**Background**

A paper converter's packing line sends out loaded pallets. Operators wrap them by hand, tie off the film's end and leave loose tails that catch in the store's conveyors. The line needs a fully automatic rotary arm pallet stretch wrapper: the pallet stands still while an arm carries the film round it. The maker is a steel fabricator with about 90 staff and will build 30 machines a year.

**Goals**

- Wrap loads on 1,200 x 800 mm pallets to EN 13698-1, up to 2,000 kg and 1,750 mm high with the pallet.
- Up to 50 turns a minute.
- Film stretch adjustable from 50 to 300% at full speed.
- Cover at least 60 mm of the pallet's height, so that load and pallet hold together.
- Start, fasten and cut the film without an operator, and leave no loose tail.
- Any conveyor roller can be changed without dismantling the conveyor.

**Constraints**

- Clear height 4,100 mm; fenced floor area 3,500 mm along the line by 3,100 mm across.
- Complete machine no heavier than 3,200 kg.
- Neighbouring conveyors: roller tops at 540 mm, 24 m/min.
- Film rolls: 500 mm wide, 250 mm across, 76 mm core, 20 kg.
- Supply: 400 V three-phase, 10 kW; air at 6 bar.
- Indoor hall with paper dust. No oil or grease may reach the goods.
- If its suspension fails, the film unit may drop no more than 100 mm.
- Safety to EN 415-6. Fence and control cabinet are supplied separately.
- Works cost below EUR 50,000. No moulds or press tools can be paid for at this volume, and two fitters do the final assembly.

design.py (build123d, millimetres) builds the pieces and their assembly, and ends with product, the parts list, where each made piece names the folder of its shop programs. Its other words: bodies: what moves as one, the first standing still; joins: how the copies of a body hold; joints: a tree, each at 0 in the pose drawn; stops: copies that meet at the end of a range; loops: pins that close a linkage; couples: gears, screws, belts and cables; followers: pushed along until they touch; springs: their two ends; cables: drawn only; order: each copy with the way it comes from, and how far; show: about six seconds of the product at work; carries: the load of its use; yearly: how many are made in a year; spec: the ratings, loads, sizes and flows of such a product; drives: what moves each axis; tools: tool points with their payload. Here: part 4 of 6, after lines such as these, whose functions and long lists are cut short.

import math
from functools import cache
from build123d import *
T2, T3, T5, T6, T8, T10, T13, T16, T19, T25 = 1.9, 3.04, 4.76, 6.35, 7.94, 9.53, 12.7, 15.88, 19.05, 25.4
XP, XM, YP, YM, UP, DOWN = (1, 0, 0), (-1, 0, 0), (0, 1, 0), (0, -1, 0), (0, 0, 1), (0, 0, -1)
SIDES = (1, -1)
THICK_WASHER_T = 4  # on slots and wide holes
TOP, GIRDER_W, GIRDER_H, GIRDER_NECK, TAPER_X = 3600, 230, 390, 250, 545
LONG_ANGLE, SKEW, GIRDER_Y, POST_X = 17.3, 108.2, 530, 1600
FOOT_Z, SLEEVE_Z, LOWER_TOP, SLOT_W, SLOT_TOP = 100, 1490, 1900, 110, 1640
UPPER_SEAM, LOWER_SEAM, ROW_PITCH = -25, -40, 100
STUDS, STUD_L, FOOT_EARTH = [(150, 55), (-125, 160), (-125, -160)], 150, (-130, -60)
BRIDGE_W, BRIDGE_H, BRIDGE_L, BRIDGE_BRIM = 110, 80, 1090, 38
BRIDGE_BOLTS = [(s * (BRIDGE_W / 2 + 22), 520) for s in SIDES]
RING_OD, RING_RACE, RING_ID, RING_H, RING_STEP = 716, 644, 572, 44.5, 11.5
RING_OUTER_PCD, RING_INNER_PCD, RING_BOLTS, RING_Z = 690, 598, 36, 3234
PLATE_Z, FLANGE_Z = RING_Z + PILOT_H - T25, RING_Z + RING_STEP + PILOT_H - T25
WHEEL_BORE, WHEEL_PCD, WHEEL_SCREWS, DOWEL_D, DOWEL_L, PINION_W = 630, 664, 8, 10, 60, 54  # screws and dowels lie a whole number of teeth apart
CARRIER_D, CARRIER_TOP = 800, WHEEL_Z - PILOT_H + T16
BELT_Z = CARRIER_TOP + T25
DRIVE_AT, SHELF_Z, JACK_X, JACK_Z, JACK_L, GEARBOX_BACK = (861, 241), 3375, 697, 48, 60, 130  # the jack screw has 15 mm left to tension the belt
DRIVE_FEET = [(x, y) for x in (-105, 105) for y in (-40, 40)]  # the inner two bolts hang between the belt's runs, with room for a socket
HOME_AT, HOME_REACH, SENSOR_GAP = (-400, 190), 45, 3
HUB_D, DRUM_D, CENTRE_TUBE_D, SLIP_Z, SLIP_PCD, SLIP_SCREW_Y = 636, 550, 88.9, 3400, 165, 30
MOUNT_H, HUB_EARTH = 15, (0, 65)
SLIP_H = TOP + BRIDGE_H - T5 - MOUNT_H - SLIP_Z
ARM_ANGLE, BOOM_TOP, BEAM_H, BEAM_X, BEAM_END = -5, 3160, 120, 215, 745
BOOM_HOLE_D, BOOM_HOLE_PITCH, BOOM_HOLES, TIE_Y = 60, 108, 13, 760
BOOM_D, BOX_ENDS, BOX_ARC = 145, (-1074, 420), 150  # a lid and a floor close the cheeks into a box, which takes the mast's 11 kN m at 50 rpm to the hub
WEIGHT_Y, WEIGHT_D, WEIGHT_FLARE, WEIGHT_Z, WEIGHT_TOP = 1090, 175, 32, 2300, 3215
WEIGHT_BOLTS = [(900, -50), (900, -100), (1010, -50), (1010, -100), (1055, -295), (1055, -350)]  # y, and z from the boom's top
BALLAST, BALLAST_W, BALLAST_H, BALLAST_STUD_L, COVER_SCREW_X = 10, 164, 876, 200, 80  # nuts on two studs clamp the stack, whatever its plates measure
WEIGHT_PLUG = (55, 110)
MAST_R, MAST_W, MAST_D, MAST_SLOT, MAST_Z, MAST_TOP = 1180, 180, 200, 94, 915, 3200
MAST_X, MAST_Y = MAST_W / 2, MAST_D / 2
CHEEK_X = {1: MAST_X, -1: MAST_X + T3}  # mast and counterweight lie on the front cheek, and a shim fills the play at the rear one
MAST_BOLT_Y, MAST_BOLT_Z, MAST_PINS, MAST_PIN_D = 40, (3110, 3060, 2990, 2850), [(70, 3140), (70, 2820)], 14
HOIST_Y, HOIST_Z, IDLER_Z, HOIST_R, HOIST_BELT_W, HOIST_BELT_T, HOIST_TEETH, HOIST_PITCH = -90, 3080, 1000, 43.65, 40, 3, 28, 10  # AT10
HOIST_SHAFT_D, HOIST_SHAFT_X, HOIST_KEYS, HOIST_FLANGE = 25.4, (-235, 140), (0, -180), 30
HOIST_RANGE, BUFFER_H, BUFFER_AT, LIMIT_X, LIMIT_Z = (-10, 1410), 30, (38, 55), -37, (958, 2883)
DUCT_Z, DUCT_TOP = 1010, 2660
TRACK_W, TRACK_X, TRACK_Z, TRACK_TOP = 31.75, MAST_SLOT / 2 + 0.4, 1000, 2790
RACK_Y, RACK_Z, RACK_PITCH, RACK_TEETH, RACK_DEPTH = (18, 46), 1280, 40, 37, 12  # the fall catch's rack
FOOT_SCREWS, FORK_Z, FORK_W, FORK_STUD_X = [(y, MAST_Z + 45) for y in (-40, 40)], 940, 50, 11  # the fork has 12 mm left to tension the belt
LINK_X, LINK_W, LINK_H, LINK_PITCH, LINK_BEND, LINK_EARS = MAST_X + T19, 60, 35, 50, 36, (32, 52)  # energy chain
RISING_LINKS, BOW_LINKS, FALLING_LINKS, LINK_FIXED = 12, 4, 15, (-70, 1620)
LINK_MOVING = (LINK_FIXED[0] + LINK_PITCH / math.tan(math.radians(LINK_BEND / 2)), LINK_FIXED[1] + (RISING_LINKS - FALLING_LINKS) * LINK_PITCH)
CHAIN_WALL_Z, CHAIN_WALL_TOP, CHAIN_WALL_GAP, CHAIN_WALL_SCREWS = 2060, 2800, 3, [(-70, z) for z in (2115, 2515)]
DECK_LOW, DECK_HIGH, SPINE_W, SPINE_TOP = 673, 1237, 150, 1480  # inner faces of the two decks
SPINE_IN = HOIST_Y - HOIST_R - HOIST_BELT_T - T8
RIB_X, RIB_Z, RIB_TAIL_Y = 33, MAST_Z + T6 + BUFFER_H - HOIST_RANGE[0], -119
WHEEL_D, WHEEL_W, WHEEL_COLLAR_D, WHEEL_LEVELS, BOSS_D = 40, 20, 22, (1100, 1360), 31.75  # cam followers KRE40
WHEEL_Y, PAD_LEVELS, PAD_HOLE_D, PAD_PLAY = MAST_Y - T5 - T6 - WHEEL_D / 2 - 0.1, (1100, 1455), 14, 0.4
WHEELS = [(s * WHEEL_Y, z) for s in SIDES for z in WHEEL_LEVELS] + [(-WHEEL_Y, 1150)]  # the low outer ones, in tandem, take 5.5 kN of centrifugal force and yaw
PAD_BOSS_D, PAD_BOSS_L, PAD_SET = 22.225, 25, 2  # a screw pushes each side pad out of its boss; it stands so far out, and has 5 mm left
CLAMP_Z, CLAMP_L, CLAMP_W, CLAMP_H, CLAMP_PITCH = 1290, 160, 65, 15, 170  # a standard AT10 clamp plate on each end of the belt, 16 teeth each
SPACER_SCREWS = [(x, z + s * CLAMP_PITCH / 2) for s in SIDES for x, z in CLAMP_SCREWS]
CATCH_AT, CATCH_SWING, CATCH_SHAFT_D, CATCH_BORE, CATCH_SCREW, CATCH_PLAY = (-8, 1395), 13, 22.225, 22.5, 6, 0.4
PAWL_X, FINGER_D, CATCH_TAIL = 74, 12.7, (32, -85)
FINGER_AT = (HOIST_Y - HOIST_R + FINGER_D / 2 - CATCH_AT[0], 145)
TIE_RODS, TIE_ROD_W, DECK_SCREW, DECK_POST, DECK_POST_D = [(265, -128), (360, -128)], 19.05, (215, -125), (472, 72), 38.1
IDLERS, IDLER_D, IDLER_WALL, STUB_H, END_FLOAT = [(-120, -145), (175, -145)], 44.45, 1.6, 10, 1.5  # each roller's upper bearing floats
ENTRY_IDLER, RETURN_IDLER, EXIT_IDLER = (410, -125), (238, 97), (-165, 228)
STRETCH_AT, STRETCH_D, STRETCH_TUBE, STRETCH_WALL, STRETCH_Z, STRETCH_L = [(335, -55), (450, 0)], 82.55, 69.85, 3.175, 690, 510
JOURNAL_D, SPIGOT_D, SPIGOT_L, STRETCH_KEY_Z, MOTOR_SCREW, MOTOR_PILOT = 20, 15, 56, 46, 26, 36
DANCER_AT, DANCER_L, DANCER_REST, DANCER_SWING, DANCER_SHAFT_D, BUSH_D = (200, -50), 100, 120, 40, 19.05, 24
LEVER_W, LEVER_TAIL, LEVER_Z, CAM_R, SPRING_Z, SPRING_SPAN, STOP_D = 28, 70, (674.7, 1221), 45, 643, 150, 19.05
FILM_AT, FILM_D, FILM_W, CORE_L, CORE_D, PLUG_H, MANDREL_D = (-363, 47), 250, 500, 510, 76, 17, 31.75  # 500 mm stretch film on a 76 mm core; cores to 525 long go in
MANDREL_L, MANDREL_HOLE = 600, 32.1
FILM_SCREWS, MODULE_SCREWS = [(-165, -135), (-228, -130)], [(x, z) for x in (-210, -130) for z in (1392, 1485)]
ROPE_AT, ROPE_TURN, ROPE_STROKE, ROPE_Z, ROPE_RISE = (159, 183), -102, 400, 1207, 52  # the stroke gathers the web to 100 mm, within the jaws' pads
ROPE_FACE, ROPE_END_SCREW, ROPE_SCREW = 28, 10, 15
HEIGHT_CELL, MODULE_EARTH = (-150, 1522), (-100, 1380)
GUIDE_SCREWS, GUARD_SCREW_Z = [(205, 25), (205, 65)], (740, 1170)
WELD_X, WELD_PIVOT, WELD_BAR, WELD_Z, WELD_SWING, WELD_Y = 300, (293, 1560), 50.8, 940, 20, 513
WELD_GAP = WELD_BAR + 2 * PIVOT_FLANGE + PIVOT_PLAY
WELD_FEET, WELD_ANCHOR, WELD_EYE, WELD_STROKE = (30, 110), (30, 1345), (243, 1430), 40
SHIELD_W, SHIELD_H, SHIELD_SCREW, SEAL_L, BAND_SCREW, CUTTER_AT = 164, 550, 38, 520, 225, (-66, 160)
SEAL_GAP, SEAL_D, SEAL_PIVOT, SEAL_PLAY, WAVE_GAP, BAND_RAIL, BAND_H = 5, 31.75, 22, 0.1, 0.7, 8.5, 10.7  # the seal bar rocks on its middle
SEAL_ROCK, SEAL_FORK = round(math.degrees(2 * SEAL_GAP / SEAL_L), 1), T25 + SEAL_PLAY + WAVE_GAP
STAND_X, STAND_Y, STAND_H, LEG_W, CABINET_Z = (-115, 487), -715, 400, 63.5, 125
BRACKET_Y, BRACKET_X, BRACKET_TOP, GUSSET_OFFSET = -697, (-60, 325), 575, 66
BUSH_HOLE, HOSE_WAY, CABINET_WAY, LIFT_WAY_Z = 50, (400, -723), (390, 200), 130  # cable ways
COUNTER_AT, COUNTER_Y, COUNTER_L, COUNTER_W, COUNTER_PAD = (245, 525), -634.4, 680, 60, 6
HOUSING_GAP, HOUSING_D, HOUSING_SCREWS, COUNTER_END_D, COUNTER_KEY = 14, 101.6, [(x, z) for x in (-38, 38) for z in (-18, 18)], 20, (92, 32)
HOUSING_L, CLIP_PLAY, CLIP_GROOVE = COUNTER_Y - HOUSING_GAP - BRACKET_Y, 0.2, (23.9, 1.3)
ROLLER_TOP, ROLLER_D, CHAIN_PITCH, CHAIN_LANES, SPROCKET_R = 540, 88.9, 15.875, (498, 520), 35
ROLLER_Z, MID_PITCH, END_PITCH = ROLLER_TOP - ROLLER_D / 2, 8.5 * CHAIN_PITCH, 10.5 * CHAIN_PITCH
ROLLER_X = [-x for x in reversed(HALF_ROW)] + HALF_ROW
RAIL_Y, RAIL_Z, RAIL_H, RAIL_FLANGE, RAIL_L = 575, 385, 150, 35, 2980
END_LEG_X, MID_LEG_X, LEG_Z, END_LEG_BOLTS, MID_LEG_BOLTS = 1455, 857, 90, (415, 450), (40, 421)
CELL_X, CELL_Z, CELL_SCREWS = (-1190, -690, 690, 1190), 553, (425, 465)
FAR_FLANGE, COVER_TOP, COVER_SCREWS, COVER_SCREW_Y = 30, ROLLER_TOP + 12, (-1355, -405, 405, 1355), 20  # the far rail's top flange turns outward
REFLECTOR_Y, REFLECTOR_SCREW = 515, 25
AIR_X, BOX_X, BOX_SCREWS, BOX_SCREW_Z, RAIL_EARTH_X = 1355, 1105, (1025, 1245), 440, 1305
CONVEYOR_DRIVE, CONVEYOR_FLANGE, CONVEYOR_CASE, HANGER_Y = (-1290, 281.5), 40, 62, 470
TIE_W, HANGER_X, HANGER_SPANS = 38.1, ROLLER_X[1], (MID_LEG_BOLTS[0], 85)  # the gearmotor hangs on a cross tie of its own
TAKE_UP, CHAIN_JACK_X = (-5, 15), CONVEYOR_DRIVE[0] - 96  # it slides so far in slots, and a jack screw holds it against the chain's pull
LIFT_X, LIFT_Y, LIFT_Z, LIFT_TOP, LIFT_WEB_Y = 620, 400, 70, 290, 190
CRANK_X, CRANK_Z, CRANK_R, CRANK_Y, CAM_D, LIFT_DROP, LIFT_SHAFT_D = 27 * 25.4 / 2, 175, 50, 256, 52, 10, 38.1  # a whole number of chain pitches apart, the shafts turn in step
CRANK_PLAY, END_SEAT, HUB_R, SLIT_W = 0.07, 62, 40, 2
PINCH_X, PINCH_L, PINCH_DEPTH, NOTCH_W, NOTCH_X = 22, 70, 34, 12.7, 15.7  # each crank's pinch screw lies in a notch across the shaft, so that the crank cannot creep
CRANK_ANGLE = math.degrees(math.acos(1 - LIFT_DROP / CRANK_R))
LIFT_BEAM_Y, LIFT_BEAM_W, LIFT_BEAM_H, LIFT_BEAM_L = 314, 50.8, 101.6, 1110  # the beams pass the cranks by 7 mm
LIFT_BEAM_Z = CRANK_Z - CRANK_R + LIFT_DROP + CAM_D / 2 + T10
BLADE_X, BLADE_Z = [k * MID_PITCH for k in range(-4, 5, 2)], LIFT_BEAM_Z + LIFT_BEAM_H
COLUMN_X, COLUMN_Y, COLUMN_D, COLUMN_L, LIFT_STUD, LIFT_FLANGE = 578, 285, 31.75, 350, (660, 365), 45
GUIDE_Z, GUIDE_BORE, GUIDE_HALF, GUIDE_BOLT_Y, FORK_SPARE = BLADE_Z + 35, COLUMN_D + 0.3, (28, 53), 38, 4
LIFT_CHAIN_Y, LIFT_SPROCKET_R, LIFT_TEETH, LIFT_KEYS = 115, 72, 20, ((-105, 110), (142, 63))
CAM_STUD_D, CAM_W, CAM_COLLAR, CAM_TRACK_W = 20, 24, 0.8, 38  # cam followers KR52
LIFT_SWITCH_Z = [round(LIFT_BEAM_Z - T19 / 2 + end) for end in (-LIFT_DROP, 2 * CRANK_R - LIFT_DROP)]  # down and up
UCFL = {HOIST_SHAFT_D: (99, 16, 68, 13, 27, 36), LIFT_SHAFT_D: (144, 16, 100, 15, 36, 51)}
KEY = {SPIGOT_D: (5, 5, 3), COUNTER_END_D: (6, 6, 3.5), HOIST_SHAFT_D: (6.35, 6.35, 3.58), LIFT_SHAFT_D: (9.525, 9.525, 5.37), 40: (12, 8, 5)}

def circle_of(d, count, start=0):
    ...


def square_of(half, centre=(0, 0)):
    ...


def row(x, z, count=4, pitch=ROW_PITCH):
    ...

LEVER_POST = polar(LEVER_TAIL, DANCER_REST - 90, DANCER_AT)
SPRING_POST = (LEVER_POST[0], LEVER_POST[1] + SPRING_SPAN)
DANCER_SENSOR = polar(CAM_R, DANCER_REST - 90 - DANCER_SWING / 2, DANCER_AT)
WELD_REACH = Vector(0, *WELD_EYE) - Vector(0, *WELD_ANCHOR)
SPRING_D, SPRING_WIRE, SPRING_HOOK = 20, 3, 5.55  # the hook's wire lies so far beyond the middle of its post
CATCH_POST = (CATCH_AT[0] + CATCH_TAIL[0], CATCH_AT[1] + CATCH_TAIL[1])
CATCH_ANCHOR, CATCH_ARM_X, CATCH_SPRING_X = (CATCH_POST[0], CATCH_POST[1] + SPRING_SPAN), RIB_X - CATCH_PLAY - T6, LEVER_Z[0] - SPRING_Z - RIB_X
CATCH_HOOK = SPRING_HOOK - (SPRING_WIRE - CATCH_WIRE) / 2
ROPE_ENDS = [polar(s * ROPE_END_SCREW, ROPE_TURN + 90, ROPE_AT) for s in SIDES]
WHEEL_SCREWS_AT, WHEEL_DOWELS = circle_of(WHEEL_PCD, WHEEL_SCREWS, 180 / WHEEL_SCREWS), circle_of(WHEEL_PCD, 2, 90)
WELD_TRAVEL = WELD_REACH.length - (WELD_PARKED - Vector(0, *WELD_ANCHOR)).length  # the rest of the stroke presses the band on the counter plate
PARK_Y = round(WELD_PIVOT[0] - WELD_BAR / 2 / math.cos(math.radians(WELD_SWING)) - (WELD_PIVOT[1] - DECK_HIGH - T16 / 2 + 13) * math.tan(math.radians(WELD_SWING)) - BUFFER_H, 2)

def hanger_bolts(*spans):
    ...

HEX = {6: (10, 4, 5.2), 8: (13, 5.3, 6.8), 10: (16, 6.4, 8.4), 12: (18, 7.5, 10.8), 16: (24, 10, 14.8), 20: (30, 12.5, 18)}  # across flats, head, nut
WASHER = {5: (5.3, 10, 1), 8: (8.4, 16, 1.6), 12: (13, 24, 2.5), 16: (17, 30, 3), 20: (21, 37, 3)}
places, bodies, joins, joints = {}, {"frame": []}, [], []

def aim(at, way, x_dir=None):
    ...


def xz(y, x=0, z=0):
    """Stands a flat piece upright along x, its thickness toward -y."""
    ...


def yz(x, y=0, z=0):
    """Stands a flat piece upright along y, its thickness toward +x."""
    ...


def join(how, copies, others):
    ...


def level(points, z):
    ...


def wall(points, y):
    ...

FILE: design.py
def set_arm(site):
    """The slewing ring, the boom under it, the pulley on it, the belt drive and the slip ring."""
    top, arm = site.seen(Rot(0, 0, LONG_ANGLE)), site.seen(Rot(0, 0, ARM_ANGLE), "arm")
    site.joint("arm", (0, 0, RING_Z + RING_H / 2), UP, after={"weld arm": -WELD_SWING})
    top.unit("Slewing outer ring", "Slewing inner ring", "arm", Pos(0, 0, RING_Z))
    top.screws("Bolt M12x45", DOWN, *level(circle_of(RING_OUTER_PCD, RING_BOLTS), PLATE_Z))
    top.put("Home switch", Pos(*HOME_AT, PLATE_Z + T25))
    boom = arm.kit("boom")
    cheeks = boom.put("Boom cheek", yz(CHEEK_X[1], 0, BOOM_TOP))
    ties = boom.put("Boom tie", *[xz(s * TIE_Y + T10 / 2, 0, BOOM_TOP - BEAM_H / 2) for s in SIDES], way=XM, weld=cheeks)
    cheeks = cheeks + boom.put("Boom cheek", yz(-CHEEK_X[-1] - T10, 0, BOOM_TOP), way=XM, weld=ties)
    beams = [*boom.put("Front beam", Pos(0, 0, BOOM_TOP), way=XP, weld=cheeks[:1]), *boom.put("Rear beam", Pos(0, 0, BOOM_TOP), way=XM, weld=cheeks[1:])]
    boom.put("Boom floor", Pos(0, 0, BOOM_TOP - BOOM_D), way=DOWN, weld=cheeks)
    lid = boom.put("Boom lid", Pos(0, 0, BOOM_TOP - T10), weld=cheeks)
    plate = boom.put("Hub plate", Pos(0, 0, BOOM_TOP), weld=beams + cheeks + lid)
    post = boom.put("Centre tube", Pos(0, 0, BOOM_TOP + T13), weld=plate)
    boom.put("Slip ring seat", Pos(0, 0, SLIP_Z - T10), weld=post)
    drum = boom.put("Hub drum", Pos(0, 0, BOOM_TOP + T13), weld=plate)
    boom.put("Hub flange", Pos(0, 0, FLANGE_Z), weld=drum)
    home = Rot(0, 0, math.degrees(math.atan2(*HOME_AT[::-1])) + LONG_ANGLE - ARM_ANGLE)
    boom.seen(home).put("Home flag", Pos(DRUM_D / 2, 0, PLATE_Z + T25 - HOME_REACH - SENSOR_GAP - T6), way=XP, weld=drum)
    boom.earth("Bolt M6x12", DOWN, (*HUB_EARTH, BOOM_TOP))
    arm.fit(boom, DOWN)
    carrier = arm.put("Pulley flange", aim((0, 0, CARRIER_TOP), DOWN, XP))
    arm.bolts("Screw M12x80", UP, *level(circle_of(RING_INNER_PCD, RING_BOLTS), CARRIER_TOP))
    arm.put("Dowel", *[Pos(*at, CARRIER_TOP - 11) for at in WHEEL_DOWELS], press=carrier)
    arm.put("Pulley ring", Pos(0, 0, CARRIER_TOP))
    arm.put("Pulley ring", Pos(0, 0, BELT_Z))
    arm.bolts("Screw M8x65", UP, *level(WHEEL_SCREWS_AT, BELT_Z + T25))

    drive = top.seen(Pos(*DRIVE_AT))
    drive.screws("Nut M12", XM, (JACK_X - DRIVE_AT[0], 0, SHELF_Z + JACK_Z))
    drive.screws(f"Bolt M12x{JACK_L}", XM, (-GEARBOX_BACK - JACK_L, 0, SHELF_Z + JACK_Z), travel=47)
    drive.unit("Arm gearmotor", "Arm gearmotor shaft", drive.joint("arm pinion", (0, 0, SHELF_Z + 30), UP), Pos(0, 0, SHELF_Z))
    drive.bolts("Bolt M12x35", DOWN, *level(DRIVE_FEET, SHELF_Z - T13), travel=200)
    pinion = drive.seen(body="arm pinion")
    pinion.put("Arm pinion", Pos(0, 0, BELT_Z), way=DOWN)
    pinion.put("End washer", Pos(0, 0, BELT_Z - PINION_W / 2 - 4), way=DOWN)
    pinion.screws("Bolt M12x30", DOWN, (0, 0, BELT_Z - PINION_W / 2 - 4))
    top.put("Arm belt", Pos(0, 0, BELT_Z), way="threaded")

    top.unit("Slip ring housing", "Slip ring rotor", "arm", Pos(0, 0, SLIP_Z), turned=Pos(0, 0, SLIP_Z) * Rot(0, 0, ARM_ANGLE - LONG_ANGLE))
    arm.screws("Screw M8x20", UP, *level(circle_of(SLIP_PCD, 4, 60), SLIP_Z + 10), travel=300)
    top.put("Rubber mount", *[Pos(0, s * SLIP_SCREW_Y, SLIP_Z + SLIP_H) for s in SIDES])
    top.put("Bridge", Pos(0, 0, TOP))
    top.screws("Button screw M6x12", UP, *[(x, s * y, TOP + T5) for x, y in BRIDGE_BOLTS for s in SIDES])
    top.screws("Screw M8x12", UP, *[(0, s * SLIP_SCREW_Y, TOP + BRIDGE_H) for s in SIDES])
    return arm


def set_counterweight(arm):
    middle, back = (WEIGHT_Z + WEIGHT_TOP) / 2, WEIGHT_D + WEIGHT_FLARE
    case = arm.kit("counterweight", Pos(0, WEIGHT_Y))
    first = case.put("Weight shell", Pos(0, 0, middle))
    shells = first + case.put("Weight shell", Pos(0, 0, middle) * Rot(0, 180, 0), way=XM, weld=first)
    case.put("Nut bar", xz(T5 + T19, 0, middle - 1.5 * ROW_PITCH), way=YP, weld=shells)
    case.put("Weight end", Pos(0, 0, WEIGHT_Z), way=DOWN, weld=shells)
    case.put("Weight end", Pos(0, 0, WEIGHT_TOP - T13), weld=shells)
    for x, shell in zip((MAST_X - T13, -MAST_X), shells):
        case.put("Weight tongue", yz(x, -WEIGHT_Y, BOOM_TOP), way=YM, weld=[shell])
    studs, face = row(0, middle - 1.5 * ROW_PITCH, 2, 3 * ROW_PITCH), T5 + T19 + BALLAST * T16
    case.screws(f"Stud M16x{BALLAST_STUD_L}", YP, *wall(studs, T5 + 1 + BALLAST_STUD_L))
    for k in range(1, BALLAST + 1):
        case.put("Ballast plate", xz(T5 + T19 + k * T16, 0, middle), way=YP, travel=250)
    case.screws("Washer M16", YP, *wall(studs, face), travel=40)
    case.screws("Nut M16", YP, *wall(studs, face + WASHER[16][2]), travel=40)
    case.screws("Nut M12", DOWN, (*WEIGHT_PLUG, WEIGHT_Z))
    case.screws("Bolt M12x35", DOWN, (*WEIGHT_PLUG, WEIGHT_Z + T13 - 35))
    case.put("Weight cover", xz(back + T3, 0, middle), way=YP)
    case.screws("Button screw M6x12", YP, *[(s * COVER_SCREW_X, back + T3, z) for s in SIDES for z in (WEIGHT_Z + T13 / 2, WEIGHT_TOP - T13 / 2)])
    arm.fit(case, YP)
    arm.put("Weight shim", yz(-CHEEK_X[-1], 0, BOOM_TOP), way=DOWN, travel=400)
    for s in SIDES:
        arm.bolts("Bolt M12x30", (s, 0, 0), *[(s * (CHEEK_X[s] + T10), y, BOOM_TOP + z) for y, z in WEIGHT_BOLTS])


def idler(bench, name, at, low, high, pipe, cap):
    """A tube on two 6001 bearings and stubs, to stand between the faces low and high. The upper bearing floats on its stub."""
    roller = bench.kit(name, Pos(*at))
    roller.joint(name, (0, 0, low + 7), UP)
    turning = roller.seen(body=name)
    shell = turning.put(pipe, Pos(0, 0, low + STUB_H))
    for z, way in ((low + STUB_H, DOWN), (high - STUB_H - END_FLOAT, UP)):
        end = aim((0, 0, z), way)
        plug = turning.put(cap, end, way=way, glue=shell)
        inner, outer = roller.unit("6001 inner ring", "6001 outer ring", name, end * Pos(0, 0, -1), way)
        join("press", [outer], plug)
        if way == DOWN:
            roller.put("Roller stub", Pos(0, 0, low), way=DOWN, press=[inner])
    roller.put("Floating stub", aim((0, 0, high), DOWN))
    return roller


def set_welder(deck):
    foot, pivot, anchor, eye = DECK_HIGH + T16, (WELD_X, *WELD_PIVOT), (WELD_X, *WELD_ANCHOR), (WELD_X, *WELD_EYE)
    deck.put("Buffer", aim((WELD_X, PARK_Y, foot - T16 / 2), YP), way=YP)
    deck.put("Weld bracket", yz(WELD_X + WELD_GAP / 2, 0, foot), yz(WELD_X - WELD_GAP / 2 - T13, 0, foot))
    deck.screws("Screw M8x30", DOWN, *[(WELD_X + s * (WELD_GAP + T13) / 2, y, DECK_HIGH) for s in SIDES for y in WELD_FEET])
    deck.joint("weld arm", pivot, XP, range=[-WELD_SWING, 0])
    deck.joint("weld cylinder", anchor, XP, range=[-5, 20])
    deck.joint("weld rod", anchor, WELD_REACH.normalized(), "slide", on="weld cylinder", range=[round(-WELD_TRAVEL - 3, 1), round(WELD_STROKE - WELD_TRAVEL - 3, 1)])
    arm = deck.kit("weld arm", body="weld arm")
    bar = arm.put("Weld arm", Pos(pivot))
    arm.put("Weld lug", yz(WELD_X - T10 / 2, *WELD_EYE), way=YM, weld=bar)
    pipe = arm.put("Weld outrigger", aim((WELD_X, WELD_PIVOT[0] + WELD_BAR / 2, WELD_Z), YP), way=YP, weld=bar)
    flange = arm.put("Weld flange", xz(WELD_Y, WELD_X, WELD_Z), way=YP, weld=pipe)
    fork = -T25 / 2 - SEAL_PLAY
    arm.put("Seal lug", *[aim((WELD_X + x, WELD_Y, WELD_Z), XP, DOWN) for x in (fork - T6, fork + SEAL_FORK)], way=YP, weld=flange)
    head = arm.seen(aim((WELD_X, WELD_Y + T3, WELD_Z), YP, XP))
    arm.put("Weld shield", Pos(WELD_X, WELD_Y, WELD_Z), way=YP)
    head.screws("Button screw M8x12", UP, *[(s * SHIELD_SCREW, 0, 0) for s in SIDES])
    seal = head.kit("seal bar", body=head.joint("seal bar", (0, 0, SEAL_PIVOT), XP, range=[-SEAL_ROCK, SEAL_ROCK], after={"weld arm": -WELD_SWING}, holds_by=["Wave washer M12-1", "Seal bar-1"]))
    seal.put("Seal bar", Pos(0, 0, SEAL_GAP))
    seal.put("Weld band", Pos(0, 0, SEAL_GAP + SEAL_D))
    seal.bolts("Screw M5x40", DOWN, *[(0, s * BAND_SCREW, SEAL_GAP) for s in SIDES])
    pin = seal.seen(body="weld arm")
    pin.put("Seal sleeve", yz(fork, 0, SEAL_PIVOT), way=XM)
    pin.put("Wave washer M12", yz(T25 / 2, 0, SEAL_PIVOT), way=XP)
    head.fit(seal)
    head.screws("Bolt M8x50", XM, (fork - T6, 0, SEAL_PIVOT))
    head.screws("Lock nut M8", XP, (fork + SEAL_FORK + T6, 0, SEAL_PIVOT))
    head.put("Hot wire cutter", Pos(CUTTER_AT[0], 0, 0))
    head.screws("Button screw M6x12", DOWN, *[(CUTTER_AT[0], s * CUTTER_AT[1], -T3) for s in SIDES])
    for s in SIDES:
        arm.put("Pivot bush", aim((WELD_X + s * WELD_BAR / 2, *WELD_PIVOT), (s, 0, 0)), way=(s, 0, 0), press=bar)
    arm.seen(body="carriage").put("Pivot pin", yz(WELD_X - WELD_GAP / 2, *WELD_PIVOT), way=XP)
    _, piston = arm.seen(body="weld cylinder").unit("Weld cylinder", "Weld cylinder rod", "weld rod", aim(anchor, WELD_REACH, XP), -WELD_REACH.normalized())
    arm.seen(body="weld rod").put("Clevis pin", aim(eye, XP), way=XP, press=[piston])
    deck.fit(arm, YP)
    for s in SIDES:
        deck.screws("Screw M8x30", (s, 0, 0), (WELD_X + s * (WELD_GAP / 2 + T13), *WELD_PIVOT))
    deck.put("Anchor sleeve", *[aim((WELD_X + s * WELD_GAP / 2, *WELD_ANCHOR), (-s, 0, 0)) for s in SIDES], way=YM)
    deck.screws("Bolt M12x100", XM, (WELD_X - WELD_GAP / 2 - T13, *WELD_ANCHOR))
    deck.screws("Lock nut M12", XP, (WELD_X + WELD_GAP / 2 + T13, *WELD_ANCHOR))


def set_upper_deck(car):
    """Carries the roller bearings, both gearmotors and the welder."""
    deck, top = car.kit("upper deck"), DECK_HIGH + T16
    plate = deck.put("Upper deck", Pos(0, 0, DECK_HIGH))
    deck.put("Dancer bush", aim((*DANCER_AT, DECK_HIGH), DOWN), way=DOWN, press=plate)
    deck.put("Deck post", Pos(*DECK_POST, DECK_LOW), way=DOWN)
    deck.screws("Screw M10x35", UP, (*DECK_POST, top))
    deck.put("Deck sensor", Pos(*DANCER_SENSOR, top))
    set_welder(deck)
    for at, name, drive in zip(STRETCH_AT[::-1], ("fast roller", "slow roller"), ("Angle gearmotor", "Upright gearmotor")):
        outer, _ = deck.unit("6004 outer ring", "6004 inner ring", name, Pos(*at, DECK_HIGH), DOWN)
        join("press", [outer], plate)
        deck.unit(drive, f"{drive} shaft", name, Pos(*at, top))
        deck.screws("Bolt M6x25", DOWN, *level(square_of(MOTOR_SCREW, at), DECK_HIGH))  # a spanner reaches them above the roller
    deck.put("Chain guide", Pos(LINK_X + LINK_W, 0, top))
    deck.screws("Screw M8x20", UP, *level(GUIDE_SCREWS, top + T5))
    car.fit(deck)
    car.screws("Screw M10x45", UP, *level(TIE_RODS, top))
    car.screws("Screw M10x25", UP, (*DECK_SCREW, top))
    car.screws("Screw M10x35", DOWN, (*DECK_POST, DECK_LOW - T16))
    car.screws("Button screw M6x25", UP, (*RETURN_IDLER, top))
    car.screws("Button screw M5x25", UP, *level(ROPE_ENDS, top))


def set_roping(car):
    rope, high = car.kit("roping cylinder", Pos(*ROPE_AT) * Rot(0, 0, ROPE_TURN)), ROPE_Z - ROPE_RISE
    rope.unit("Roping cylinder", "Roping slide", rope.joint("roping", (0, 0, high), DOWN, "slide", range=[0, ROPE_STROKE]), Pos(0, 0, DECK_LOW), turned=Pos(0, 0, high))
    slide = rope.seen(Pos(ROPE_FACE, 0, high), "roping")
    slide.put("Roping block", way=XP)
    slide.screws("Button screw M5x16", XP, *[(T10, 0, s * ROPE_SCREW) for s in SIDES])
    slide.seen(body=slide.joint("roping wheel", (T10 + 8, 0, ROPE_RISE), XP)).put("Roping wheel", yz(T10 + 0.15, 0, ROPE_RISE), way=XP)
    slide.put("Roping pin", yz(T10, 0, ROPE_RISE), way=XP)
    slide.screws("Button screw M8x30", XP, (T10 + 18.5, 0, ROPE_RISE))
    car.fit(rope)
    car.screws("Button screw M5x25", DOWN, *level(ROPE_ENDS, DECK_LOW - T16))


def set_fall_catch(car):
    catch = car.seen(body=car.joint("fall catch", (RIB_X + T10, *CATCH_AT), XP, range=[0, CATCH_SWING]))
    shaft, arm = catch.kit("catch shaft"), catch.kit("catch arm")
    pin = shaft.put("Catch shaft", yz(CATCH_ARM_X + T6, *CATCH_AT))
    shaft.put("Catch pawl", yz(PAWL_X, *CATCH_AT), way=XP, weld=pin)
    catch.fit(shaft, XP)
    lever = arm.put("Catch arm", yz(CATCH_ARM_X, *CATCH_AT))
    arm.put("Catch finger", aim((CATCH_ARM_X + T6 - 2, CATCH_AT[0] + FINGER_AT[0], CATCH_AT[1] + FINGER_AT[1]), XM), way=XM, weld=lever)
    arm.put("Catch post", aim((CATCH_ARM_X, *CATCH_POST), XM), way=XM)
    catch.fit(arm, UP, 300)
    catch.screws("Button screw M6x16", XM, *[(CATCH_ARM_X, CATCH_AT[0], CATCH_AT[1] + s * CATCH_SCREW) for s in SIDES])  # driven through the other rib's bore
    car.put("Lever post", aim((-RIB_X, *CATCH_ANCHOR), XP), way=XP, travel=12)
    car.put("Catch spring", aim((CATCH_SPRING_X, CATCH_POST[0], CATCH_POST[1] - CATCH_HOOK), UP, YP), way=YP)


def build_carriage(mast):
    car = mast.kit("carriage", body="carriage")
    mast.joint("carriage", (0, 0, CLAMP_Z), UP, "slide", range=list(HOIST_RANGE))
    spine = car.put("Spine")
    bosses = []
    for k, s in enumerate(SIDES, 1):
        rib, out = car.kit(f"trolley rib {k}"), (s, 0, 0)
        plate = rib.put("Trolley rib", yz(s * (RIB_X + T10 / 2) - T10 / 2))
        rib.put("Wheel boss", *[aim((s * (RIB_X + T10), y, z), out) for y, z in WHEELS], way=out, weld=plate)
        bosses.append(rib.put("Pad boss", *[aim((s * (RIB_X + T10), 0, z), out) for z in PAD_LEVELS], way=out, weld=plate))
        if s > 0:
            rib.put("Catch boss", yz(RIB_X + T10, *CATCH_AT), way=out, weld=plate)
        car.fit(rib, YP)
        join("weld", plate, spine)
    car.put("Yoke", Pos(0, 0, DECK_LOW), Pos(0, 0, DECK_HIGH - T10), way=YM, weld=spine)
    car.put("Module plate", xz(-130), way=XM, weld=spine)
    car.put("Clamp spacer", xz(SPINE_IN + T8, 0, CLAMP_Z), way=YP, travel=300)
    car.put("Belt clamp", *[aim((0, SPINE_IN + T8, CLAMP_Z + s * CLAMP_PITCH / 2), YP, XP) for s in SIDES], way=YP, travel=300)
    car.screws("Button screw M8x25", YM, *[(x, SPINE_IN - T5, CLAMP_Z + z) for x, z in SPACER_SCREWS])
    for s, pair in zip(SIDES, bosses):
        out, face = (s, 0, 0), s * (RIB_X + T10 + T16)
        for y, z in WHEELS:
            name = car.joint(f"guide wheel {len(places.get('Guide wheel', [])) + 1}", (face + s * WHEEL_W / 2, y, z), XP)
            car.unit("Guide wheel stud", "Guide wheel", name, aim((face, y, z), out), out)
        car.screws("Guide wheel nut", (-s, 0, 0), *[(s * RIB_X, y, z) for y, z in WHEELS])
        for z, boss in zip(PAD_LEVELS, pair):
            car.put("Side pad", aim((s * (RIB_X + T10 + PAD_SET), 0, z), out), way=out, press=[boss])
    set_fall_catch(car)
    for s in SIDES:
        for z, away in zip(PAD_LEVELS, (-200, 200)):
            car.screws("Nut M10", (-s, 0, 0), (s * RIB_X, 0, z))
            car.put("Bolt M10x25", aim((s * (RIB_X + T10 + PAD_SET - 25), 0, z), (-s, 0, 0)), way=[(-s * 21, 0, 0), (0, 0, away)])
    car.put("Carriage module", Pos(0, -130, SPINE_TOP), way=XM)
    car.screws("Button screw M6x16", YM, *wall(MODULE_SCREWS, -130 - T5))
    car.earth("Bolt M6x8", YM, *wall([MODULE_EARTH], -130 - T5))
    car.put("Photocell", xz(-130 - T5, *HEIGHT_CELL), way=YM)

    low, high = DECK_LOW + T10, DECK_HIGH - T10
    for k, at in enumerate((*IDLERS, ENTRY_IDLER), 1):
        car.fit(idler(car, f"idler {k}", at, low, high, "Idler tube", "Idler cap"), YM)
    car.screws("Button screw M6x25", DOWN, *level((*IDLERS, ENTRY_IDLER), DECK_LOW))
    car.screws("Button screw M6x25", UP, *level((*IDLERS, ENTRY_IDLER), DECK_HIGH))
    car.put("Tie rod", *[Pos(*at, low) for at in TIE_RODS], way=YM)
    deck = car.put("Lower deck", Pos(0, 0, DECK_LOW), way=DOWN)
    car.screws("Screw M10x45", DOWN, *level(TIE_RODS, DECK_LOW - T16))
    car.screws("Screw M10x25", DOWN, (*DECK_SCREW, DECK_LOW - T16))
    guard_y = TIE_RODS[0][1] + TIE_ROD_W / 2 + T2
    car.put("Nip guard", xz(guard_y), way=YP)
    car.screws("Button screw M6x12", YP, *[(x, guard_y, z) for x, _ in TIE_RODS for z in GUARD_SCREW_Z])
    car.put("Dancer bush", Pos(*DANCER_AT, DECK_LOW), press=deck)
    car.put("Spring post", aim((*SPRING_POST, DECK_LOW - T16), DOWN), way=DOWN)
    car.fit(idler(car, "return idler", RETURN_IDLER, DECK_LOW, DECK_HIGH, "Exit tube", "Idler cap"))
    car.screws("Button screw M6x25", DOWN, (*RETURN_IDLER, DECK_LOW - T16))
    set_roping(car)
    for at, name, sleeve in zip(STRETCH_AT, ("slow roller", "fast roller"), ("Slow sleeve", "Fast sleeve")):
        outer, inner = car.unit("6004 outer ring", "6004 inner ring", car.joint(name, (*at, DECK_LOW - 6), UP), Pos(*at, DECK_LOW - 12))
        join("press", [outer], deck)
        roller, head = car.kit(name, Pos(*at), name), Pos(0, 0, STRETCH_Z + STRETCH_L)
        pipe = roller.put("Stretch tube", Pos(0, 0, STRETCH_Z))
        roller.put("Lower journal", aim((0, 0, STRETCH_Z), DOWN), way=DOWN, weld=pipe, press=[inner])
        roller.put("Drive journal", head, weld=pipe)
        roller.put(sleeve, Pos(0, 0, STRETCH_Z), glue=pipe)
        roller.put("Key 5x5x32", Pos(0, 0, DECK_HIGH + STRETCH_KEY_Z), way=YP)
        car.fit(roller)

    dancer = car.kit("dancer", Pos(*DANCER_AT) * Rot(0, 0, DANCER_REST), "dancer")
    car.joint("dancer", (*DANCER_AT, DECK_LOW - 6), DOWN, range=[0, DANCER_SWING])
    shaft = dancer.put("Dancer shaft", Pos(0, 0, DECK_LOW - 14))
    dancer.put("Lower lever", Pos(0, 0, LEVER_Z[0]), way=DOWN, weld=shaft)
    lever = dancer.put("Upper lever", Pos(0, 0, LEVER_Z[1]), weld=shaft)
    dancer.put("Dancer collar", Pos(0, 0, LEVER_Z[1] + T10), weld=lever)
    dancer.fit(idler(dancer, "dancer roller", (DANCER_L, 0), LEVER_Z[0] + T10, LEVER_Z[1], "Dancer tube", "Edge guide"), XP)
    dancer.screws("Sunk screw M6x20", DOWN, (DANCER_L, 0, LEVER_Z[0]))
    dancer.screws("Sunk screw M6x20", UP, (DANCER_L, 0, LEVER_Z[1] + T10))
    tail = aim((0, -LEVER_TAIL, LEVER_Z[0]), DOWN)
    dancer.put("Stop sleeve", tail, way=DOWN, glue=dancer.put("Lever post", tail, way=DOWN))
    car.fit(dancer)
    set_upper_deck(car)
    car.put("Dancer spring", aim((LEVER_POST[0], LEVER_POST[1] - SPRING_HOOK, SPRING_Z), YP, XP), way=XP)

    car.put("Film deck", Pos(0, 0, DECK_LOW), way=DOWN)
    car.screws("Screw M10x25", DOWN, *level(FILM_SCREWS, DECK_LOW - T16))
    car.fit(idler(car, "exit idler", EXIT_IDLER, DECK_LOW, DECK_HIGH, "Exit tube", "Idler cap"))
    car.screws("Button screw M6x25", DOWN, (*EXIT_IDLER, DECK_LOW - T16))
    stay = car.put("Exit arm", Pos(0, 0, DECK_HIGH), way=XM)
    car.screws("Screw M10x25", UP, *level(FILM_SCREWS, DECK_HIGH + T16))
    car.screws("Button screw M6x25", UP, (*EXIT_IDLER, DECK_HIGH + T16))
    film = car.kit("film roll", Pos(*FILM_AT, DECK_LOW), car.joint("film roll", (*FILM_AT, DECK_LOW + 30), UP, lifts_off=True))
    plug = film.put("Core plug")
    roll = film.put("Film roll", Pos(0, 0, PLUG_H), rests=plug)
    film.put("Core plug", aim((0, 0, CORE_L + 2 * PLUG_H), DOWN), rests=roll)
    car.fit(film, XM, 300)
    pin = car.kit("mandrel", Pos(*FILM_AT, DECK_HIGH + T16))
    pin.put("Mandrel", Pos(0, 0, -MANDREL_L))
    pin.put("Star knob", rests=stay)
    car.fit(pin, UP, MANDREL_L + 10)
    return car


def chain_bends(rolled):
    """The angle at each link's first pin, once so many links have rolled over into the rising run."""
    first = RISING_LINKS + rolled
    return [LINK_BEND * (first <= k <= first + BOW_LINKS) for k in range(RISING_LINKS + BOW_LINKS + FALLING_LINKS)]


def set_energy_chain(mast):
    middle, car = LINK_X + LINK_W / 2, mast.seen(body="carriage")
    names = [mast.copy("Fixed bracket", aim((middle, *LINK_FIXED), XP, DOWN)), car.copy("Moving bracket", aim((middle, *LINK_MOVING), XM, DOWN))]
    link, links = mast.seen(aim((middle, *LINK_FIXED), XM, UP)), []
    for k, bend in enumerate(chain_bends(0)):
        name = link.joint(f"link {k + 1}", (0, 0, 0), UP, range=[-bend - 3, LINK_BEND - bend + 3], limp=True)
        link = link.seen(Rot(0, 0, bend), name)
        names.append(link.copy("Inner link" if k % 2 else "Outer link", Location()))
        links.append(link)
        link = link.seen(Pos(LINK_PITCH, 0))
    mast.step(names, "threaded")
    mast.screws("Button screw M6x16", XP, *[(LINK_X + 4.1, LINK_FIXED[0], LINK_FIXED[1] - z) for z in LINK_EARS])
    car.screws("Button screw M6x12", XP, *[(LINK_X + LINK_W + T5, LINK_MOVING[0], LINK_MOVING[1] - z) for z in LINK_EARS])
    return links

def set_mast(arm):
    mast = arm.kit("mast", Pos(0, -MAST_R))
    front = mast.put("Mast front half")
    mast.put("Catch rack", yz(MAST_X - T5 - T10, 0, RACK_Z), way=XM, weld=front)
    track_x, track_y = TRACK_X + TRACK_W / 2, MAST_Y - T5 - T6 / 2
    tracks = mast.put("Front wheel track", *[Pos(track_x, s * track_y, TRACK_Z) for s in SIDES], way=XM, weld=front)
    mast.put("Mast nut plate", yz(MAST_X - T5 - T13), way=XM, weld=front + tracks)
    other = mast.kit("rear half")
    rear = other.put("Mast rear half")
    other.put("Mast nut bar", yz(T5 - MAST_X), way=XP, weld=rear)
    other.put("Wheel track", *[Pos(-track_x, s * track_y, TRACK_Z) for s in SIDES], way=XP, weld=rear)
    mast.fit(other, XM)
    join("weld", front, rear)
    shelf_z = SPINE_TOP + HOIST_RANGE[1] + BUFFER_H
    mast.put("Buffer plate", Pos(0, 0, shelf_z), weld=front + rear)
    mast.put("Mast cap", Pos(0, 0, MAST_TOP), weld=front + rear)
    mast.put("Mast head plate", yz(MAST_X, HOIST_Y, HOIST_Z), way=XP, weld=front)
    mast.put("Mast head plate", yz(-MAST_X - T13, HOIST_Y, HOIST_Z), way=XM, weld=rear)
    mast.put("Cable duct", Pos(MAST_X, 0, DUCT_Z), way=XP, weld=front)
    mast.put("Chain pad", yz(MAST_X, *LINK_FIXED), way=XP, weld=front)
    mast.put("Buffer", *[aim((s * BUFFER_AT[0], BUFFER_AT[1], shelf_z), DOWN) for s in SIDES], way=DOWN)
    mast.put("Proximity switch", *[aim((LIMIT_X, MAST_Y, z), YP) for z in LIMIT_Z], way=YP)
    mast.fit(build_carriage(mast), DOWN)

    foot = mast.kit("mast foot")
    foot.put("Mast foot", Pos(0, 0, MAST_Z))
    foot.put("Buffer", *[Pos(s * BUFFER_AT[0], BUFFER_AT[1], MAST_Z + T6) for s in SIDES])
    fork = foot.kit("idler fork", Pos(0, HOIST_Y, FORK_Z))
    base = fork.put("Fork base")
    fork.put("Fork cheek", yz(FORK_W / 2), yz(-FORK_W / 2 - T5), weld=base)
    studs = [(s * FORK_STUD_X, 0) for s in SIDES]
    fork.screws("Stud M8x45", UP, *level(studs, T10))
    fork.put("Nut M8", *[Pos(*at, MAST_Z + T6 - FORK_Z) for at in studs], way=DOWN, travel=30)
    foot.fit(fork)
    foot.screws("Nut M8", DOWN, *[(x, HOIST_Y, MAST_Z) for x, _ in studs])
    wheel = foot.kit("hoist idler", yz(0, HOIST_Y, IDLER_Z))
    pulley = wheel.seen(body=wheel.joint("hoist idler", (0, 0, 0), UP)).put("Idler pulley")
    axle = wheel.put("Idler axle")
    for way in (UP, DOWN):
        inner, outer = wheel.unit("6004 inner ring", "6004 outer ring", "hoist idler", aim((0, 0, 11 * way[2]), way), way)
        join("press", [outer], pulley)
        join("press", [inner], axle)
    foot.fit(wheel)
    for s in SIDES:
        foot.screws("Button screw M8x25", (s, 0, 0), (s * (FORK_W / 2 + T5), HOIST_Y, IDLER_Z))
    mast.fit(foot, DOWN)
    for s in SIDES:
        mast.screws("Button screw M8x12", (s, 0, 0), *[(s * MAST_X, y, z) for y, z in FOOT_SCREWS])
    mast.put("Chain wall", way=XP)
    mast.screws("Button screw M6x8", XP, *[(MAST_X + T3, y, z) for y, z in CHAIN_WALL_SCREWS])
    links = set_energy_chain(mast)
    arm.fit(mast, YM)

    head = arm.seen(Pos(0, -MAST_R))
    head.put("Mast shim", yz(-CHEEK_X[-1]), way=DOWN, travel=400)
    for s, cheek in zip(SIDES, ("Boom cheek-1", "Boom cheek-2")):
        head.screws("Bolt M12x30", (s, 0, 0), *[(s * (CHEEK_X[s] + T10), MAST_BOLT_Y, z) for z in MAST_BOLT_Z])
        head.put("Spring pin", *[aim((s * (CHEEK_X[s] + T10), y, z), (-s, 0, 0)) for y, z in MAST_PINS], way=(s, 0, 0), travel=30, press=[cheek])  # they carry the 11 kN m of 50 rpm
    axis = head.seen(aim((0, HOIST_Y, HOIST_Z), XP, DOWN))
    turning, face = axis.seen(body=axis.joint("hoist pulley", (0, 0, MAST_X + 25), UP)), MAST_X + T13
    head.unit("Hoist gearmotor", "Hoist gearmotor shaft", "hoist pulley", aim((-face, HOIST_Y, HOIST_Z), XM, YP), XM, aim((-face, HOIST_Y, HOIST_Z), XM, UP))
    axis.screws("Screw M8x25", UP, *level(square_of(HOIST_FLANGE), -MAST_X))
    turning.put("Hoist pulley", way=YM)
    shaft = turning.kit("hoist shaft")
    shaft.put("Hoist shaft")
    shaft.put("Hoist key", *[Pos(0, 0, z) for z in HOIST_KEYS], way=YP)
    axis.fit(shaft, UP)
    axis.unit("Hoist bearing", "Hoist bearing ring", "hoist pulley", Pos(0, 0, face))
    pitch, _, _, flange, _, _ = UCFL[HOIST_SHAFT_D]
    axis.bolts("Screw M12x30", UP, *[(s * pitch / 2, 0, face + flange) for s in SIDES])
    turning.screws("Set screw M8x10", YM, (0, -HOIST_SHAFT_D / 2 - 10, 31))
    turning.screws("Set screw M6x6", YM, (0, -HOIST_SHAFT_D / 2 - 6, face + 31))
    head.put("Hoist belt", yz(0, HOIST_Y, HOIST_Z), way="wound")
    return head, links


def set_lift(site):
    corners = [(a, b) for a in SIDES for b in SIDES]
    studs = [(a * LIFT_STUD[0], b * LIFT_STUD[1]) for a, b in corners]
    site.put("Floor strip", *[Pos(at) * Rot(0, 0, 180 * (at[0] < 0)) for at in studs])
    site.screws(f"Stud M20x{STUD_L}", UP, *level(studs, STUD_L))
    site.screws("Nut M20", UP, *level(studs, T13))
    site.screws("Nut M20", UP, *level(studs, FOOT_Z - T13 - HEX[20][2]))
    base = site.kit("lift base")
    webs = base.put("Lift web", xz(LIFT_WEB_Y + T13), xz(-LIFT_WEB_Y))
    halves, ends = [base.seen(Rot(0, 0, turn)) for turn in (0, 180)], []
    for half in halves:
        end = half.put("Lift end", yz(LIFT_X - T13), way=XP, weld=webs)
        half.put("Column foot", Pos(COLUMN_X, COLUMN_Y, LIFT_Z), way=XM, weld=end)
        for s in SIDES:
            foot = half.put("Lift foot", Pos(LIFT_X, s * LIFT_STUD[1], FOOT_Z - T13), way=XP, weld=end)
            half.put("Foot gusset", xz(s * (LIFT_STUD[1] - 28) + T6 / 2, LIFT_X, FOOT_Z), way=XP, weld=foot + end)
        ends += end
    for half, side in zip(halves, ("Near lift side", "Far lift side")):
        half.put(side, Pos(0, -LIFT_Y), way=YM, weld=ends)
    base.put("Guide column", *[Pos(s * COLUMN_X, s * COLUMN_Y, LIFT_Z + T13) for s in SIDES])
    base.screws("Bolt M16x35", DOWN, *[(s * COLUMN_X, s * COLUMN_Y, LIFT_Z) for s in SIDES])
    x_dir, face = Vector(XM).rotate(Axis.Y, -CRANK_ANGLE), LIFT_WEB_Y + T13
    pitch, _, _, flange, _, _ = UCFL[LIFT_SHAFT_D]
    key_top = LIFT_SHAFT_D / 2 + KEY[LIFT_SHAFT_D][1] - KEY[LIFT_SHAFT_D][2]
    for x, name in ((-CRANK_X, "lift crank"), (CRANK_X, "second crank")):
        base.joint(name, (x, face + 25, CRANK_Z), YM, **({"range": [-CRANK_ANGLE, 180 - CRANK_ANGLE]} if x < 0 else {}))
        axis = aim((x, 0, CRANK_Z), YP, x_dir)
        turning = base.seen(axis, name)
        if x < 0:
            base.unit("Lift gearmotor", "Lift gearmotor shaft", name, aim((x, -LIFT_WEB_Y, CRANK_Z), YP, XP), UP, axis * Pos(0, 0, -LIFT_WEB_Y))
            base.screws("Bolt M12x30", YM, *wall(square_of(LIFT_FLANGE, (x, CRANK_Z)), -face))
        base.seen(body=name).put("Lift sprocket", axis * Pos(0, 0, LIFT_CHAIN_Y))
        shaft = turning.kit(f"{name} shaft")
        bar = shaft.put("Crank shaft")
        for (z, _), key in list(zip(LIFT_KEYS, ("Gearmotor key", "Sprocket key")))[x > 0:]:
            shaft.put(key, Pos(0, 0, z), way=YP)
        base.fit(shaft, YP)
        turning.screws("Set screw M8x16", YM, (0, -LIFT_SHAFT_D / 2 - 16, LIFT_CHAIN_Y + 26))
        for s in SIDES:
            if s > 0 or x > 0:
                base.unit("Lift bearing", "Lift bearing ring", name, aim((x, s * face, CRANK_Z), (0, s, 0), (s, 0, 0)), [(0, s * 82, 0), (0, 0, 300)])
                base.bolts("Bolt M12x30", (0, s, 0), *[(x + a * pitch / 2, s * (face + flange), CRANK_Z) for a in SIDES])
                base.seen(body=name).screws("Set screw M8x10", UP, (x, s * (face + 44), CRANK_Z + LIFT_SHAFT_D / 2 + 10))
            middle = s * (CRANK_Y + T25 / 2)
            turning.put("Crank key", Pos(0, 0, middle), way=YP)
            number = len(places.get("Crank", [])) + 1
            crank, pin = turning.kit(f"crank {number}"), (0, -CRANK_R, s * (CRANK_Y + T25 + WASHER[20][2]))
            crank.put("Crank", Pos(0, 0, middle - T25 / 2), clamp=bar)
            crank.screws("Washer M20", (0, 0, s), (0, -CRANK_R, s * (CRANK_Y + T25)))
            crank.unit("Cam roller stud", "Cam roller", crank.joint(f"cam roller {number}", Vector(pin) + Vector(0, 0, s * CAM_W / 2), UP), aim(pin, (0, 0, s)), (0, 0, s))
            crank.screws("Thin nut M20x1.5", (0, 0, -s), (0, -CRANK_R, s * CRANK_Y), travel=20)
            base.fit(crank, [(0, s * 43, 0), (0, 0, 300)])
            turning.screws(f"Screw M12x{PINCH_L}", YP, (PINCH_X, HUB_R, middle))
            turning.screws("Set screw M8x16", YP, (0, key_top + 16, middle))
    base.put("Cable bush", aim((LIFT_X, 0, LIFT_WAY_Z), XP), way=XP, press=ends[:1])
    base.put("Home switch", *[aim((0, LIFT_Y, z), YP) for z in LIFT_SWITCH_Z], way=YP)
    base.put("Lift chain", xz(LIFT_CHAIN_Y, 0, CRANK_Z), way="wound")
    site.fit(base)
    site.screws("Nut M20", UP, *level(studs, FOOT_Z))

    frame = site.kit("lift frame", body=site.joint("pallet lift", (COLUMN_X, COLUMN_Y, GUIDE_Z + T13 + T10 / 2), UP, "slide", range=[-LIFT_DROP, 2 * CRANK_R - LIFT_DROP]))
    beams = frame.put("Lift beam", *[yz(-LIFT_BEAM_L / 2, s * LIFT_BEAM_Y, LIFT_BEAM_Z + LIFT_BEAM_H / 2) for s in SIDES])
    for s, beam in zip(SIDES, beams):
        frame.put("Cam track", *[Pos(x, s * (LIFT_BEAM_Y - (LIFT_BEAM_W - CAM_TRACK_W) / 2), LIFT_BEAM_Z - T10) for x in (-CRANK_X, CRANK_X)], way=DOWN, weld=[beam])
    frame.put("Lift flag", Pos(0, 0, LIFT_BEAM_Z), way=DOWN, weld=beams[:1])
    blades = frame.put("Lift blade", *[yz(x - T13 / 2, 0, BLADE_Z) for x in BLADE_X], weld=beams)
    guides = [Rot(0, 0, turn) * Pos(COLUMN_X, COLUMN_Y, GUIDE_Z) for turn in (0, 180)]
    for at, blade in zip(guides, (blades[-1], blades[0])):
        frame.seen(at).put("Guide lug", way=XP, weld=[blade])
    site.fit(frame, UP, 300)
    for at, piece in zip(guides, ("Guide bush", "Guide fork")):
        lug, bolts = site.seen(at * Pos(0, 0, T13), frame.body), [(0, s * GUIDE_BOLT_Y) for s in SIDES]
        lug.put(piece)
        lug.screws("Thick washer", UP, *level(bolts, T10))
        lug.screws("Bolt M8x25", UP, *level(bolts, T10 + THICK_WASHER_T))
    return blades


def set_conveyor(site):
    belt, inside = site.kit("conveyor"), RAIL_Y - T5
    belt.put("Far rail", Pos(0, RAIL_Y) * Rot(0, 0, 180))
    belt.put("Connection box", Pos(BOX_X, RAIL_Y, BOX_SCREW_Z), way=YP)
    belt.screws("Screw M6x16", YM, *[(x, inside, BOX_SCREW_Z) for x in BOX_SCREWS])
    belt.earth("Bolt M6x8", YP, (RAIL_EARTH_X, RAIL_Y, BOX_SCREW_Z))
    for k, x in enumerate((-MID_LEG_X, MID_LEG_X, HANGER_X), 1):
        tie = belt.kit(f"cross tie {k}")
        pipe = tie.put("Cross tie", aim((x, T13 - inside, MID_LEG_BOLTS[1]), YP, XP))
        if x == HANGER_X:
            hanger = tie.put("Drive hanger", xz(HANGER_Y + T13), way=DOWN, weld=pipe)
            tie.put("Jack lug", aim((CHAIN_JACK_X, HANGER_Y, CONVEYOR_DRIVE[1]), XP, UP), way=YM, weld=hanger)
        for s, end in zip(SIDES, ("Hanger foot" if x == HANGER_X else "Tie end", "Tie end")):
            tie.put(end, aim((x, s * (inside - T13), MID_LEG_BOLTS[1]), (0, s, 0), XP), way=(0, s, 0), weld=pipe)
        belt.fit(tie, YM)
    belt.screws("Bolt M10x20", YP, *wall(hanger_bolts(*HANGER_SPANS), RAIL_Y))
    drive = belt.seen(aim((CONVEYOR_DRIVE[0], HANGER_Y, CONVEYOR_DRIVE[1]), YP, XP))
    drive.screws("Nut M12", XM, (CHAIN_JACK_X - CONVEYOR_DRIVE[0], 0, -JACK_Z))
    drive.screws(f"Bolt M12x{JACK_L}", XM, (-CONVEYOR_CASE - JACK_L, 0, -JACK_Z))
    drive.unit("Conveyor gearmotor", "Conveyor gearmotor shaft", drive.joint("conveyor motor", (0, 0, -25), UP), Location(), DOWN)
    drive.screws("Thick washer", UP, *level(square_of(CONVEYOR_FLANGE), T13))
    drive.screws("Bolt M8x30", UP, *level(square_of(CONVEYOR_FLANGE), T13 + THICK_WASHER_T))
    sprocket = drive.seen(Pos(0, 0, CHAIN_LANES[1] - HANGER_Y), "conveyor motor")
    sprocket.put("Drive sprocket")
    sprocket.screws("Set screw M6x12", YP, (0, 22, -17))
    for name, x in zip(ROLLERS, ROLLER_X):
        belt.unit("Roller axle", "Conveyor roller", belt.joint(name, (x, 0, ROLLER_Z), YP), aim((x, 0, ROLLER_Z), YP, XP), YM)
    belt.screws("Bolt M12x25", YP, *[(x, RAIL_Y, ROLLER_Z) for x in ROLLER_X])
    chains = belt.put("Drive chain", xz(CHAIN_LANES[1], ROLLER_X[0], ROLLER_Z), way="wound")
    for k, (a, b) in enumerate(zip(ROLLER_X, ROLLER_X[1:])):
        chains = chains + belt.put("Short chain" if b - a < END_PITCH - 1 else "Long chain", xz(CHAIN_LANES[k % 2], a, ROLLER_Z), way="wound")
    belt.put("Near rail", Pos(0, -RAIL_Y), way=YM)
    belt.screws("Bolt M12x25", YM, *[(x, -RAIL_Y, ROLLER_Z) for x in ROLLER_X])
    belt.screws("Bolt M10x20", YM, *wall(hanger_bolts(HANGER_SPANS[0]), -RAIL_Y))
    for turn in (0, 180):
        for x in (-END_LEG_X, -MID_LEG_X, MID_LEG_X, END_LEG_X):
            here = belt.seen(Rot(0, 0, turn) * Pos(x, -RAIL_Y))
            leg = here.kit(f"leg {len(places.get('Conveyor leg', [])) + 1}")
            pipe = leg.put("Conveyor leg", Pos(0, 0, LEG_Z + T19))
            leg.put("Leg cap", Pos(0, 0, LEG_Z), way=DOWN, weld=pipe)
            cap = leg.put("Leg cap", Pos(0, 0, RAIL_Z - T19), weld=pipe)
            leg.put("Leg lug" if abs(x) == END_LEG_X else "Leg gusset", xz(0, 0, RAIL_Z), weld=cap)
            if abs(x) == END_LEG_X:
                leg.put("Leg stub", xz(-LEG_W / 2, 0, RAIL_Z - 46), way=YM, weld=pipe)
            leg.screws("Nut M20", DOWN, (0, 0, LEG_Z))
            leg.put("Levelling foot", way=DOWN)
            here.fit(leg, YM)
            bolts = [(0, z) for z in END_LEG_BOLTS] if abs(x) == END_LEG_X else [(s * MID_LEG_BOLTS[0], MID_LEG_BOLTS[1]) for s in SIDES]
            here.screws("Bolt M10x25", YM, *wall(bolts, -T6))
            if abs(x) == END_LEG_X:
                here.screws("Nut M10", YP, *wall(bolts, T5))
    cover = belt.kit("chain cover")
    cover.put("Chain cover", Pos(0, RAIL_Y))
    cover.put("Reflector", *[Pos(x, REFLECTOR_Y, COVER_TOP) for x in CELL_X])
    cover.screws("Button screw M5x10", DOWN, *[(x + s * REFLECTOR_SCREW, REFLECTOR_Y, COVER_TOP - T2) for x in CELL_X for s in SIDES])
    belt.fit(cover)
    belt.screws("Button screw M6x10", UP, *[(x, RAIL_Y + COVER_SCREW_Y, COVER_TOP) for x in COVER_SCREWS])
    belt.put("Cell bracket", *[xz(-RAIL_Y, x) for x in CELL_X], way=YM)
    belt.screws("Button screw M6x10", YM, *[(x, -RAIL_Y - T3, z) for x in CELL_X for z in CELL_SCREWS])
    belt.put("Photocell", *[xz(-RAIL_Y - T3, x, CELL_Z) for x in CELL_X], way=YM)
    belt.put("Air service unit", Pos(AIR_X, -RAIL_Y), way=YM)
    belt.screws("Button screw M6x10", YM, *[(AIR_X, -RAIL_Y - 4, z) for z in CELL_SCREWS])
    site.fit(belt)
    return chains


def set_counter_plate(stand):
    """It folds toward the load's middle, so that it leaves the wrap without stretching it."""
    x, z = COUNTER_AT
    name = stand.joint("counter plate", (x, BRACKET_Y + HOUSING_L / 2, z), YM, range=[0, 90], after={"weld arm": -WELD_SWING})
    unit, axis = stand.kit("counter bearing", Pos(x, 0, z)), xz(COUNTER_Y)
    housing = unit.put("Counter housing", aim((0, BRACKET_Y, 0), YP, XP))
    for y, way in ((BRACKET_Y + 12, YM), (BRACKET_Y + HOUSING_L - 12, YP)):
        outer, _ = unit.unit("6005 outer ring", "6005 inner ring", name, aim((0, y, 0), way), way)
        join("press", [outer], housing)
    swing = unit.kit(name, body=name)
    plate = swing.put("Counter plate", xz(COUNTER_Y + T6))
    swing.put("Counter shaft", axis, way=YM, weld=plate)
    swing.put("Counter rib", yz(-T6 / 2, COUNTER_Y + T6), way=YP, weld=plate)
    swing.put("Counter pad", xz(COUNTER_Y, 0, WELD_Z - z), way=YM, glue=plate)
    unit.fit(swing, YP)
    turning = unit.seen(axis, name)
    turning.put("Circlip", Pos(0, 0, HOUSING_GAP + HOUSING_L + CLIP_PLAY), travel=60)
    turning.put("Key 6x6x32", Pos(0, 0, COUNTER_KEY[0]), way=YP)
    stand.fit(unit, YP)
    stand.unit("Rack actuator", "Rack actuator shaft", name, aim((x, BRACKET_Y - T10, z), YP, XM), YM)
    stand.screws("Screw M8x70", YP, *[(x + a, BRACKET_Y + HOUSING_L, z + b) for a, b in HOUSING_SCREWS])
